**Hand-over after the visit to the cell-culture labs**

They want a sterile, single-use cell scraper: a long-handled hand tool whose blade frees attached cells from the floor of culture flasks and open dishes. They throw it away after one vessel, so it must be cheap. Plan on 1,000,000 a year.

**Use**
- The blade goes in through the flask's neck. Bores run from 17 to 25 mm, with no standard.
- It must reach 150 mm in from the mouth and leave at least 75 mm outside to hold. The tool may be up to 300 mm long, to suit the pouch.
- The handle slopes up at about 20° from the floor, flatter at the far end of a flask.
- Each stroke should clear a strip at least 18 mm wide, without streaks or scratches on the polystyrene.
- Hands are gloved and never steady. The whole scraping edge must lie flat with the handle tilted up to 20° either way along that edge, and must settle under 1 N or less.
- Most users pull towards themselves. Some sweep sideways and want the blade in line with the handle. We want to sell both from the same tooling.

**Loads**
- Normal press is 0.5 to 2 N. A heavy hand gives 3 N down and 2 N of drag, which must leave no lasting bend.
- If the blade catches in a neck, it must stay on at a 5 N pull, even at one corner.

**Environment**
- It touches cells, medium and saline at 4 to 37 °C. No glue or release agent may reach them.
- It is gamma sterilised in its pouch at 25 to 40 kGy and keeps for three years.
- No more than 9 g, for freight and waste.

**Our side**
We are a laboratory-plastics maker with extrusion, thermoforming, injection moulding, welding, printing and clean-room packing. Toolmakers, wire and sheet-metal shops, rubber moulders and an irradiation contractor supply us.

The designer's answer:

## What the hand does to the tool

Three cases size most of it:

- **Heavy scraping:** 3 N up and 2 N forward on the lip, with the handle sloping at 20°. Across the shaft that is 3 cos 20° + 2 sin 20° = 3.5 N.
- **Snagging:** 5 N along the handle, at the middle of the blade or 10 mm off it.
- **Tilting:** 20° either way, with the whole lip still on the floor.

At full reach and 20° of slope, 150 mm in and 75 mm out need about 240 mm of handle. I put the handle's end 247 mm behind the pivot.

## Keeping 20 mm of lip flat

I choose a lip 20 mm wide, which clears the 18 mm strip.

| Option | Result |
|---|---|
| Blade fixed to the handle | At 20° of roll one end lifts 20 × sin 20° = 6.8 mm, more than a short soft lip can follow. Loses. |
| Flexible neck moulded into the handle | It levels, but pushes back as it bends, and the drag load bends it too. Loses. |
| Blade on a separate cross pin | It levels freely, but adds a third piece to fit, which could drop into the culture. Loses. |
| Soft blade buttoned over pins moulded on the handle | It levels freely with two pieces and no glue. Chosen. |

The pivot sits at mid-width, so the floor's force turns the blade until both ends bear.

## One head for two blade positions

The handle ends in a round post, 3 mm across, with four pins at 90°. Each pin is 2.6 mm across, and a pair measures 6.2 mm from tip to tip. Two pins carry the blade; the other two lie idle in its pocket. Using the other pair puts the blade in line, with the same two mouldings.

The pocket leaves two cheeks 1.3 mm thick, each with a 2.8 mm eye. The 0.2 mm of play lets the eyes turn freely. The pocket is 2.8 mm wide below its bevelled mouth, so the cheeks press lightly on the post and keep the blade from flopping on its way in.

The idle pins also set the travel. They meet the pocket's soft floor, 2.6 mm below the pivot, at 30.5° each way. In line, the stem meets the pocket's rim first on one side, at about 26°.

With the blade in line, a 5 N pull along the handle loads the eyes at 5 / (2 × 1.3 × 2.6) = 0.7 MPa. With the blade across, most of it presses the post against the rear cheek instead. The blade will therefore come off by a cheek spreading, not by tearing.

## A long handle that is not a solid rod

Solid rods for the shaft and grip would weigh about 8.2 g before the neck and blade are added. At 6 to 7 mm thick they would also cool slowly and sink. A cross-shaped section within the same circles saves about 2 g.

The press bends the shaft in the upright plane, so the upright rib is 3 mm thick and the side arms only 1.8 mm. Within the 6.4 mm shaft this gives a section modulus of about 18.6 mm³. Heavy scraping puts about 485 N·mm on the section in front of the collar: 485 / 18.6 = 26 MPa, against about 40 MPa yield for ABS. With a 1.8 mm upright rib it would reach about 39 MPa, which leaves no margin. The shaft flares into the collar over 3 mm.

The grip is 7.3 mm across its rings and 112.5 mm long. Five rings at 18 mm steps close the grooves into pockets that a glove can feel.

## Dropping the blade below the shaft

A straight tool would bring the shaft down onto the sill of the flask's neck. I set the pivot 10 mm below the shaft's axis, on a stem 2.4 mm thick. Over a 60 mm reach that is worth about 9° of slope.

The price is height in the neck. Blade and shaft together need a circle of about 24.8 mm with the blade across, or 21 mm with the grip tipped 10° down.

The stem's underside starts 3 mm above the pivot and rises from there, to clear the rocking blade. The knee where it meets the post is about 2.7 mm deep, blended at R1.2.

## A lip that trails

The lip is a wedge 3 mm high, 1.5 mm thick at its root and 0.6 mm at its edge. It bends and trails like a squeegee. The body above is 5.4 mm thick in the middle, where the pocket needs it, and thins to 2.5 mm at the ends.

## Materials and moulds

Polypropylene is cheap, but less stiff than ABS, and gamma embrittles ordinary grades. Polystyrene is stiff but too brittle for a head that is snapped in. For the blade, silicone would work but needs a curing cycle; a TPE moulds like the handle.

| Piece | Material | Process | What it asks of the shape |
|---|---|---|---|
| Handle | ABS, green | Injection moulding, two plates, gate in the grip's end | Parted on the plane of symmetry. One pin pair lies on the parting and the other along the pull, so no slides. 1° draft on arms and stem, 2° on rings. |
| Blade | TPE, 90 Shore A, milky | Injection moulding with two side pins for the eyes | Parted 4 mm above the edge, so no seam crosses the lip. 0.5° draft on faces and pocket. The lip's ends flare 0.4 mm and strip out. |

A million a year pays for multi-cavity moulds for both. The tool has no bought parts; the pouch, case and irradiation are bought in.

## Buttoning it together

1. Mould, degate and cool both pieces.
2. Stand the blade in a nest that protects the lip and lets the cheeks spread.
3. Raise the handle 60° from its working slope and enter the front pin in the pocket's mouth.
4. Swing the handle down. The rear pin's round flank spreads the other cheek until both pins drop into their eyes.
5. Check that the blade rocks, and pull-test samples.
6. Seal in the pouch, pack and irradiate.

## Check against the brief

| Target | Verdict |
|---|---|
| 150 mm in, 75 mm left to hold | Met: about 84 mm left at 20° of slope, more when flatter |
| Up to 300 mm long | Met: 251 mm with the blade across, 259 mm in line |
| Strip of 18 mm | Met: 20 mm |
| Necks of 17 to 25 mm | Met at 25 mm, with 0.2 mm to spare, and from 22 mm with the grip tipped 10° down. Lip to neck top is then (6.4 + 6.9) cos 10° = 13.1 mm; a circle round the 20 mm lip and the 6.5 mm neck has its centre (13.1² + 3.25² − 10²) / (2 × 13.1) = 3.1 mm above the lip and measures 2 √(10² + 3.1²) = 21 mm. Missed below 22 mm with the blade across: the blade must go in corner first and flex. To be tested, 17 mm above all. Release with the blade across for necks under 22 mm waits for a second, narrower blade, not yet modelled, which costs another blade mould. In a 17 mm bore the same sum leaves it a lip of 2 √(8.5² − (13.1 − √(8.5² − 3.25²))²) = 13.4 mm at most, which misses the 18 mm strip, so its width has to be settled with the buyer first. The drop can stay. Met from 17 mm with the blade in line, the grip tipped 10° down and the blade rocked to its 26° stop: the head is then 7.3 cos 10° + 6.8 cos 4° + 10 sin 4° = 14.7 mm high, and with the 6.5 mm neck it needs a circle of (14.7² + 3.25²) / 14.7 = 15.4 mm |
| Flat at 20° of tilt | Met: 30.5° each way across; about 26° and 30° in line |
| Settles under 1 N | To be tested; estimated at 0.1 to 0.2 N at the lip's end |
| No streaks or scratches | To be tested |
| 3 N press with 2 N drag | Met: 26 MPa at the collar. Held 205 mm behind the pivot, at full reach, 741 / 24.3 = 30 MPa in the grip |
| Stays on at 5 N | To be tested; a corner pull is estimated to free an eye at about 8 N |
| Both blade positions | Met with the same two mouldings |
| Gamma, three years, medium at 4 to 37 °C | No glue or release agent; ageing to be tested |
| 9 g | Met: 7.3 g |
| Cheap | Two mouldings and one snap; not costed |

**Weak spots**

- **Bow.** The shaft ahead of the collar alone bends 137³ / (3 × 2300 × 60) = 6 mm per newton, and more when held further back. A stiffer shaft would be thicker and heavier.
- **The knee.** A 5 N corner snag gives 32 / 2.9 + 46 / 2.6 = 29 MPa there, and one spot of the blend may just reach yield. A deeper knee, which buttoning needs anyway, would ease this.
- **Buttoning.** I estimate 15 to 34 N, depending on friction. This is the knee's hardest moment, with about 3% strain in the blend, once. ABS yields at about 40 / 2300 = 1.7%, so this stays open: the stem must be made deeper at the knee before release. It then needs trying on first mouldings.
- **The pocket** is blind and keeps a drop of liquid.

**Question to the buyer:** a blade that clears 18 mm across the handle cannot go straight through a 17 mm bore. May the strip be narrower in narrow-necked flasks, down to about 13 mm?

design.py (build123d, millimetres) builds the pieces and their assembly, and ends with product, the parts list, where each made piece names the folder of its shop programs. Its other words: bodies: what moves as one, the first standing still; joints: a tree, each at 0 in the pose drawn; holds_by: the pair that keeps a setting, or hand, or load; lifted: off the floor for this move; stops: copies that meet at the end of a range; order: each copy with the way it comes from, and how far; show: about six seconds of the product at work; stands: false if it is held, hung or bolted down; yearly: how many are made in a year; spec: the ratings, loads, sizes and flows of such a product; turn: leaves its place by turning.

FILE: design.py
"""Single-use cell scraper: a soft blade that rocks on the pins of a one-piece handle."""
from math import asin, atan2, cos, degrees, radians, sin, tan

from build123d import *


DRAFT = 1
EDGE_R = 0.4  # on the edges of ribs, rings, neck, stem and blade
RAKE = 20  # the shaft's slope when the blade stands upright
ROLL = 6
TILT = 60  # the handle is raised so far to button the blade on

# Handle: origin at the pivot, shaft along y
AXIS_Z, END_Y = 10, 247
NECK_D, SHAFT_D, GRIP_D, RING_D = 6.5, 6.4, 7.2, 7.3
RIB, ARM = 3, 1.8
RINGS, RING_PITCH, RING_T, RING_DRAFT = 5, 18, 2.2, 2
COLLAR_Y, COLLAR_T = 134.5, 3.5
FLARE_L, FLARE_ANGLE = 3, 6  # the shaft swells into the collar, where it is bent most
END_T, END_R = 3.2, 2
NECK_Y, SLOPE_Y, NECK_SLOPE = 34.5, 33.5, 10
NOSE_Y, CHIN_Y, NOSE_W, FLANK_R = 6.3, 4.1, 2.9, 8
TONGUE_T = 1.3  # the lower grooves run out this far under the neck's slope
STEM_T, HEEL_Y, HEEL_Z = 2.4, 19, 7.3  # the stem runs from inside the neck down to a round post
TOE_Y, TOE_H = -1, 5  # where its front starts inside the post
KNEE_H = 3  # where its underside starts, to clear the rocking blade
POST_D, POST_H = 3, 4.4  # so that the raised stem joins it at full depth
KNEE_R = STEM_T / 2
PIN_D, PIN_SPAN, PIN_R = 2.6, 6.2, 0.25  # a second pair of pins takes the blade in line with the handle

# Blade: origin at the middle of the scraping edge
BLADE_W, BLADE_H, BLADE_T = 20, 9.8, 5.4
SHOULDER_H, TOP_W, CORNER_R = 4.8, 7.6, 1
CROWN_R = 35  # how the faces thin from the middle to the ends
PARTING_Z, BLADE_DRAFT = 4, 0.5  # the mould parts round the body, clear of the lip
LIP_H, LIP_NOTCH = 3, 0.4
LIP_ROOT, LIP_EDGE = 1.5, 0.6
PIVOT_Z = 6.8
EYE_D = PIN_D + 0.2  # a short, straight bore that runs free on its pin, so that the floor levels the lip
POCKET_W = POST_D - 0.2  # the cheeks spring lightly against the post, so that the blade keeps its angle
POCKET_L, POCKET_DEPTH, POCKET_R = PIN_SPAN + 0.6, 5.6, 0.6  # room for the idle pins to swing
LEAD_IN, LEAD_ANGLE = 0.3, 30  # opens the mouth and leaves each cheek a blunt rim

# Each way, the blade rocks until the rounded end of an idle pin meets the pocket's floor
PIN_TIP = Vector(PIN_SPAN / 2 - PIN_R, PIN_D / 2 - PIN_R)
FLOOR_DROP = PIVOT_Z + POCKET_DEPTH - BLADE_H
SWING = degrees(asin((FLOOR_DROP - PIN_R) / PIN_TIP.length) - atan2(PIN_TIP.Y, PIN_TIP.X))

ON_BASE = (Align.CENTER, Align.MIN)


def upright(y, z):
    """A point of the post, which stands square to the blade, in the handle's side view."""
    rake = radians(RAKE)
    return y * cos(rake) + z * sin(rake), z * cos(rake) - y * sin(rake)


def neck_top(y):
    return AXIS_Z + NECK_D / 2 - (SLOPE_Y - y) * tan(radians(NECK_SLOPE))


def cross(d):
    """Section of shaft and grip: an upright rib and two drafted arms within a circle."""
    with BuildSketch() as section:
        Rectangle(RIB, 2 * d)
        with PolarLocations(RIB / 2, 2):
            Trapezoid(ARM, d, 90 - DRAFT, rotation=-90, align=ON_BASE)
        Circle(d / 2, mode=Mode.INTERSECT)
        fillet([v for v in section.vertices() if min(abs(v.X), abs(v.Y)) > ARM / 4], EDGE_R)
    return section.sketch


def make_handle():
    toe, nose = upright(TOE_Y, TOE_H), (NOSE_Y, neck_top(NOSE_Y))
    bend_y = SLOPE_Y - (NECK_D / 2 + ARM / 2 - TONGUE_T) / tan(radians(NECK_SLOPE))
    grip_y, disc_y = COLLAR_Y + EDGE_R, END_Y - END_T

    with BuildPart() as grooves:
        with BuildSketch(Plane.YZ.offset(RIB / 2)):
            Polygon((0, 0), (COLLAR_Y, 0), (COLLAR_Y, AXIS_Z - ARM / 2), (bend_y, AXIS_Z - ARM / 2),
                    (0, neck_top(0) - TONGUE_T), align=None)
        extrude(amount=NECK_D / 2, taper=-DRAFT)
        fillet(grooves.edges().group_by(Axis.X)[0], EDGE_R)
        mirror(about=Plane.YZ)

    with BuildPart() as stem:
        with BuildSketch(Plane.YZ):
            Polygon(toe, upright(0, KNEE_H), (HEEL_Y, HEEL_Z), (HEEL_Y, AXIS_Z - ARM / 2), nose, align=None)
        extrude(amount=STEM_T / 2, both=True, taper=DRAFT)
        fillet(stem.faces().filter_by(Axis.X).edges(), EDGE_R)

    with BuildPart() as head:  # a round-ended post, blended into the stem, with four round pins
        with Locations((0, 0, POST_H / 2)):
            Cylinder(POST_D / 2, POST_H + POST_D)
        fillet(head.edges().filter_by(GeomType.CIRCLE), POST_D / 2)
        add(stem, rotation=(RAKE, 0, 0))
        fillet(head.edges(Select.NEW), KNEE_R)
        for turn in ((90, 0, 0), (0, 90, 0)):
            Cylinder(PIN_D / 2, PIN_SPAN, rotation=turn)
        fillet(head.faces().filter_by(GeomType.PLANE).sort_by_distance((0, 0, -POST_D))[:4].edges(), PIN_R)

    with BuildPart() as handle:
        # Neck: a round rod with a sloping top, hollow flanks, and a keel between two grooves
        with BuildSketch(Plane.XZ.offset(-NECK_Y)), Locations((0, AXIS_Z)):
            Circle(NECK_D / 2)
        extrude(amount=NECK_Y - CHIN_Y + TONGUE_T)
        with BuildSketch(Plane.YZ):
            Polygon(toe, nose, (NECK_Y, neck_top(NECK_Y)), (0, AXIS_Z + NECK_D), align=None)
        extrude(amount=NECK_D, both=True, taper=-DRAFT, mode=Mode.SUBTRACT)
        with Locations((0, CHIN_Y, AXIS_Z)), GridLocations(NOSE_W + 2 * FLANK_R, 0, 2, 1):
            Cylinder(FLANK_R, 2 * NECK_D, mode=Mode.SUBTRACT)
        slopes = handle.faces().filter_by(GeomType.CYLINDER, reverse=True).filter_by(Axis.Y, reverse=True)
        fillet([e for e in slopes.edges() if abs(e.center().X) > NOSE_W / 3], EDGE_R)
        add(grooves, mode=Mode.SUBTRACT)

        # Shaft, its flare into the collar, and grip
        for d, start, end, flare in ((SHAFT_D, NECK_Y, grip_y - FLARE_L, 0), (SHAFT_D, grip_y - FLARE_L, grip_y, FLARE_ANGLE),
                                     (GRIP_D, grip_y + EDGE_R, disc_y + 2 * EDGE_R, 0)):
            with BuildSketch(Plane.XZ.offset(-start)), Locations((0, AXIS_Z)):
                add(cross(d))
            extrude(amount=start - end, taper=-flare)

        # Collar, rings and end disc
        with BuildSketch(Plane.YZ) as discs:
            with Locations((COLLAR_Y, AXIS_Z)):
                Trapezoid(COLLAR_T, RING_D / 2, 90 - RING_DRAFT, align=Align.MIN)
            with Locations([(disc_y - k * RING_PITCH, AXIS_Z) for k in range(1, RINGS + 1)]):
                Trapezoid(RING_T, RING_D / 2, 90 - RING_DRAFT, align=Align.MIN)
            with Locations((disc_y, AXIS_Z)):
                Trapezoid(END_T, RING_D / 2, 90 - RING_DRAFT, 90, align=Align.MIN)
            *rims, last = discs.vertices().group_by(Axis.Y)[-1].sort_by(Axis.X)
            fillet(rims, EDGE_R)
            fillet(discs.vertices().sort_by_distance(last)[0], END_R)
        revolve(axis=Axis((0, 0, AXIS_Z), (0, 1, 0)))

        # Stem, post and pins
        add(head, rotation=(-RAKE, 0, 0))
    return handle.part


def pocket():
    """The room for the pivot in the blade, with round corners and a lead-in along both cheeks."""
    with BuildPart() as room:
        with BuildSketch(Plane.XY.offset(BLADE_H)):
            RectangleRounded(POCKET_L, POCKET_W, POCKET_R)
        extrude(amount=-POCKET_DEPTH, taper=BLADE_DRAFT)
        fillet(room.edges().group_by(Axis.Z)[0], EDGE_R)
        with BuildSketch(Plane.XY.offset(BLADE_H)):
            RectangleRounded(POCKET_L - LEAD_IN, POCKET_W + 2 * LEAD_IN, 4 * LEAD_IN)
        extrude(amount=-3 * LEAD_IN, taper=LEAD_ANGLE)
    return room.part


def make_blade():
    with BuildPart() as blade:
        # Outline
        with BuildSketch(Plane.XZ) as outline:
            half = [(BLADE_W / 2, 0), (BLADE_W / 2, SHOULDER_H), (TOP_W / 2, BLADE_H)]
            Polygon(*half, *[(-x, z) for x, z in half[::-1]], align=None)
            fillet(outline.vertices().filter_by_position(Axis.Y, LIP_H, BLADE_H), CORNER_R)
        extrude(amount=BLADE_T, both=True)

        # Both faces are crowned from end to end, drafted from the parting, and have soft edges
        for side in (1, -1):
            with BuildSketch(Plane.XY.offset(PARTING_Z)), Locations((0, side * (CROWN_R - BLADE_T / 2))):
                Circle(CROWN_R)
            extrude(amount=BLADE_H, both=True, taper=BLADE_DRAFT, mode=Mode.INTERSECT)
        fillet([e for e in blade.faces().filter_by(GeomType.CONE).edges()
                if e.center().Z > SHOULDER_H or abs(e.center().X) > TOP_W], EDGE_R)

        # Lip: a wedge that steps in from faces and ends, and thins to the scraping edge
        with BuildSketch(Plane.YZ) as step:
            Polygon((LIP_EDGE / 2, 0), (BLADE_T, 0), (BLADE_T, LIP_H + EDGE_R), (LIP_ROOT / 2, LIP_H), align=None)
            fillet(step.vertices().sort_by_distance((LIP_ROOT / 2, LIP_H))[0], EDGE_R)
            mirror(about=Plane.YZ)
        extrude(amount=BLADE_W, both=True, mode=Mode.SUBTRACT)
        with BuildSketch(Plane.XZ):
            Polygon((BLADE_W / 2 + LIP_NOTCH, -LIP_H), (BLADE_W / 2 + LIP_NOTCH, LIP_H + 2 * LIP_NOTCH),
                    (BLADE_W / 2 - LIP_NOTCH, LIP_H), align=None)
            mirror(about=Plane.YZ)
        extrude(amount=BLADE_T, both=True, mode=Mode.SUBTRACT)

        # Pocket for the pivot, and an eye in each cheek
        add(pocket(), mode=Mode.SUBTRACT)
        with Locations(Plane.XZ * Pos(0, PIVOT_Z)):
            Hole(EYE_D / 2)
    return blade.part


HANDLE_PLACE = Location((0, 0, PIVOT_Z), (0, ROLL, 0)) * Rot(RAKE, 0, 0)
GRIP_AT = list((HANDLE_PLACE * Pos(0, COLLAR_Y + 2 * RING_PITCH, AXIS_Z)).position)
LOW, HIGH = ROLL - SWING, ROLL + SWING

if __name__ == "__main__":
    assembly = Compound(children=[
        HANDLE_PLACE * make_handle(),  # Handle-1
        Location() * make_blade(),  # Blade-1
    ])

product = {
    "name": "Cell scraper, 25 cm handle, 20 mm blade",
    "yearly": 1000000,
    "pieces": {
        "Handle": {"folder": "handle", "material": "ABS", "finish": "#00a56c plastic"},
        "Blade": {"folder": "blade", "material": "TPE 90 Shore A", "finish": "#d9e2d3 plastic"},
    },
    "bodies": {"handle": ["Handle-1"], "blade": ["Blade-1"]},
    # Refitted in line on the other two pins, the blade rocks 26 degrees one way and 30 the other
    "joints": [{"name": "rock", "type": "hinge", "on": "handle", "moves": "blade", "at": [0, 0, PIVOT_Z], "axis": [0, 1, 0],
                "range": [LOW, HIGH], "holds_by": ["Blade-1", "Handle-1"], "lifted": True}],
    # The idle pin meets a soft floor and the stem a soft rim, which give a few degrees under a hand's force
    "stops": [{"joint": "rock", "at": at, "between": ["Blade-1", "Handle-1"]} for at in (LOW, HIGH)],
    # The head is buttoned in, tilted, at about 25 N: the front pin enters the mouth, and the rear pin's flank is the ramp that
    # spreads the other cheek as the handle swings down; a thumbnail peels a cheek off again at about 10 N.
    # Wrapping and gamma sterilising follow
    "order": [{"put": ["Blade-1"]},
              {"put": ["Handle-1"], "from": [0, 0, 1], "travel": POCKET_DEPTH + PIN_D,
               "turn": {"at": [0, -BLADE_T / 2, BLADE_H], "axis": [1, 0, 0], "angle": TILT}}],
    "show": [{"move": {"rock": to}, "seconds": 1.5} for to in (HIGH, LOW, HIGH, 0)],
    "stands": False,
    "spec": {
        "grams": 7.3,
        "mates": [],  # it has no standard coupling
        "wetted": ["Blade-1", "Handle-1"], "meets": ["water"], "range_c": [4, 37],  # culture medium and saline
        "loads": [{"on": "Blade-1", "newtons": 3, "way": [0, 0, 1], "at": [0, 0, 0]},  # pressed on the vessel's floor
                  {"on": "Blade-1", "newtons": 2, "way": [0, -1, 0], "at": [0, 0, 0]},  # drawn along it
                  *[{"on": "Blade-1", "newtons": 5, "way": [0, -cos(radians(RAKE)), -sin(radians(RAKE))], "at": at}
                    for at in ([0, 0, PIVOT_Z], [BLADE_W / 2, 0, PARTING_Z])]],  # caught in a flask's neck: squarely, or by a corner
        "acts": [
            {"act": "lift", "mate": "cell scraper", "grip": "Handle-1", "at": GRIP_AT, "by": ["weight"],
             "curve": [[0, 0], [1, 0.07], [250, 0.07]], "source": "worked"},
            {"act": "feed through the neck", "mate": "T75 flask", "grip": "Handle-1", "at": GRIP_AT, "by": ["blade brushing the neck"],
             "curve": [[0, 0], [5, 0.3], [25, 0.3], [30, 0.05], [120, 0.05]], "source": "estimated"},
            {"act": "press the lip on the floor", "mate": "T75 flask", "grip": "Handle-1", "at": GRIP_AT,
             "by": ["floor levelling the blade", "shaft bowing"], "curve": [[0, 0], [0.5, 0.1], [1.5, 0.1], [10, 1]], "source": "worked"},
            {"act": "roll the handle while the floor holds the blade", "joint": "rock", "from": LOW, "to": HIGH,
             "grip": "Handle-1", "at": GRIP_AT, "hold": "Blade-1", "by": [["Blade-1", "Handle-1"]],
             "curve": [[LOW, 0], [LOW + 2, 1.4], [ROLL, 1.2], [HIGH, 1.5]], "source": "worked"},  # N mm, under 1 N of press
            {"act": "scrape", "mate": "T75 flask", "grip": "Handle-1", "at": GRIP_AT,
             "by": ["adhesion of the cell layer", "lip dragging on the wet floor"],
             "curve": [[0, 0], [1, 1], [3, 0.7], [60, 0.7]], "source": "estimated"},
            {"act": "withdraw", "mate": "T75 flask", "grip": "Handle-1", "at": GRIP_AT, "by": ["blade brushing the neck"],
             "curve": [[0, 0.05], [90, 0.05], [95, 0.3], [115, 0.3], [120, 0]], "source": "estimated"},
        ],
    },
}
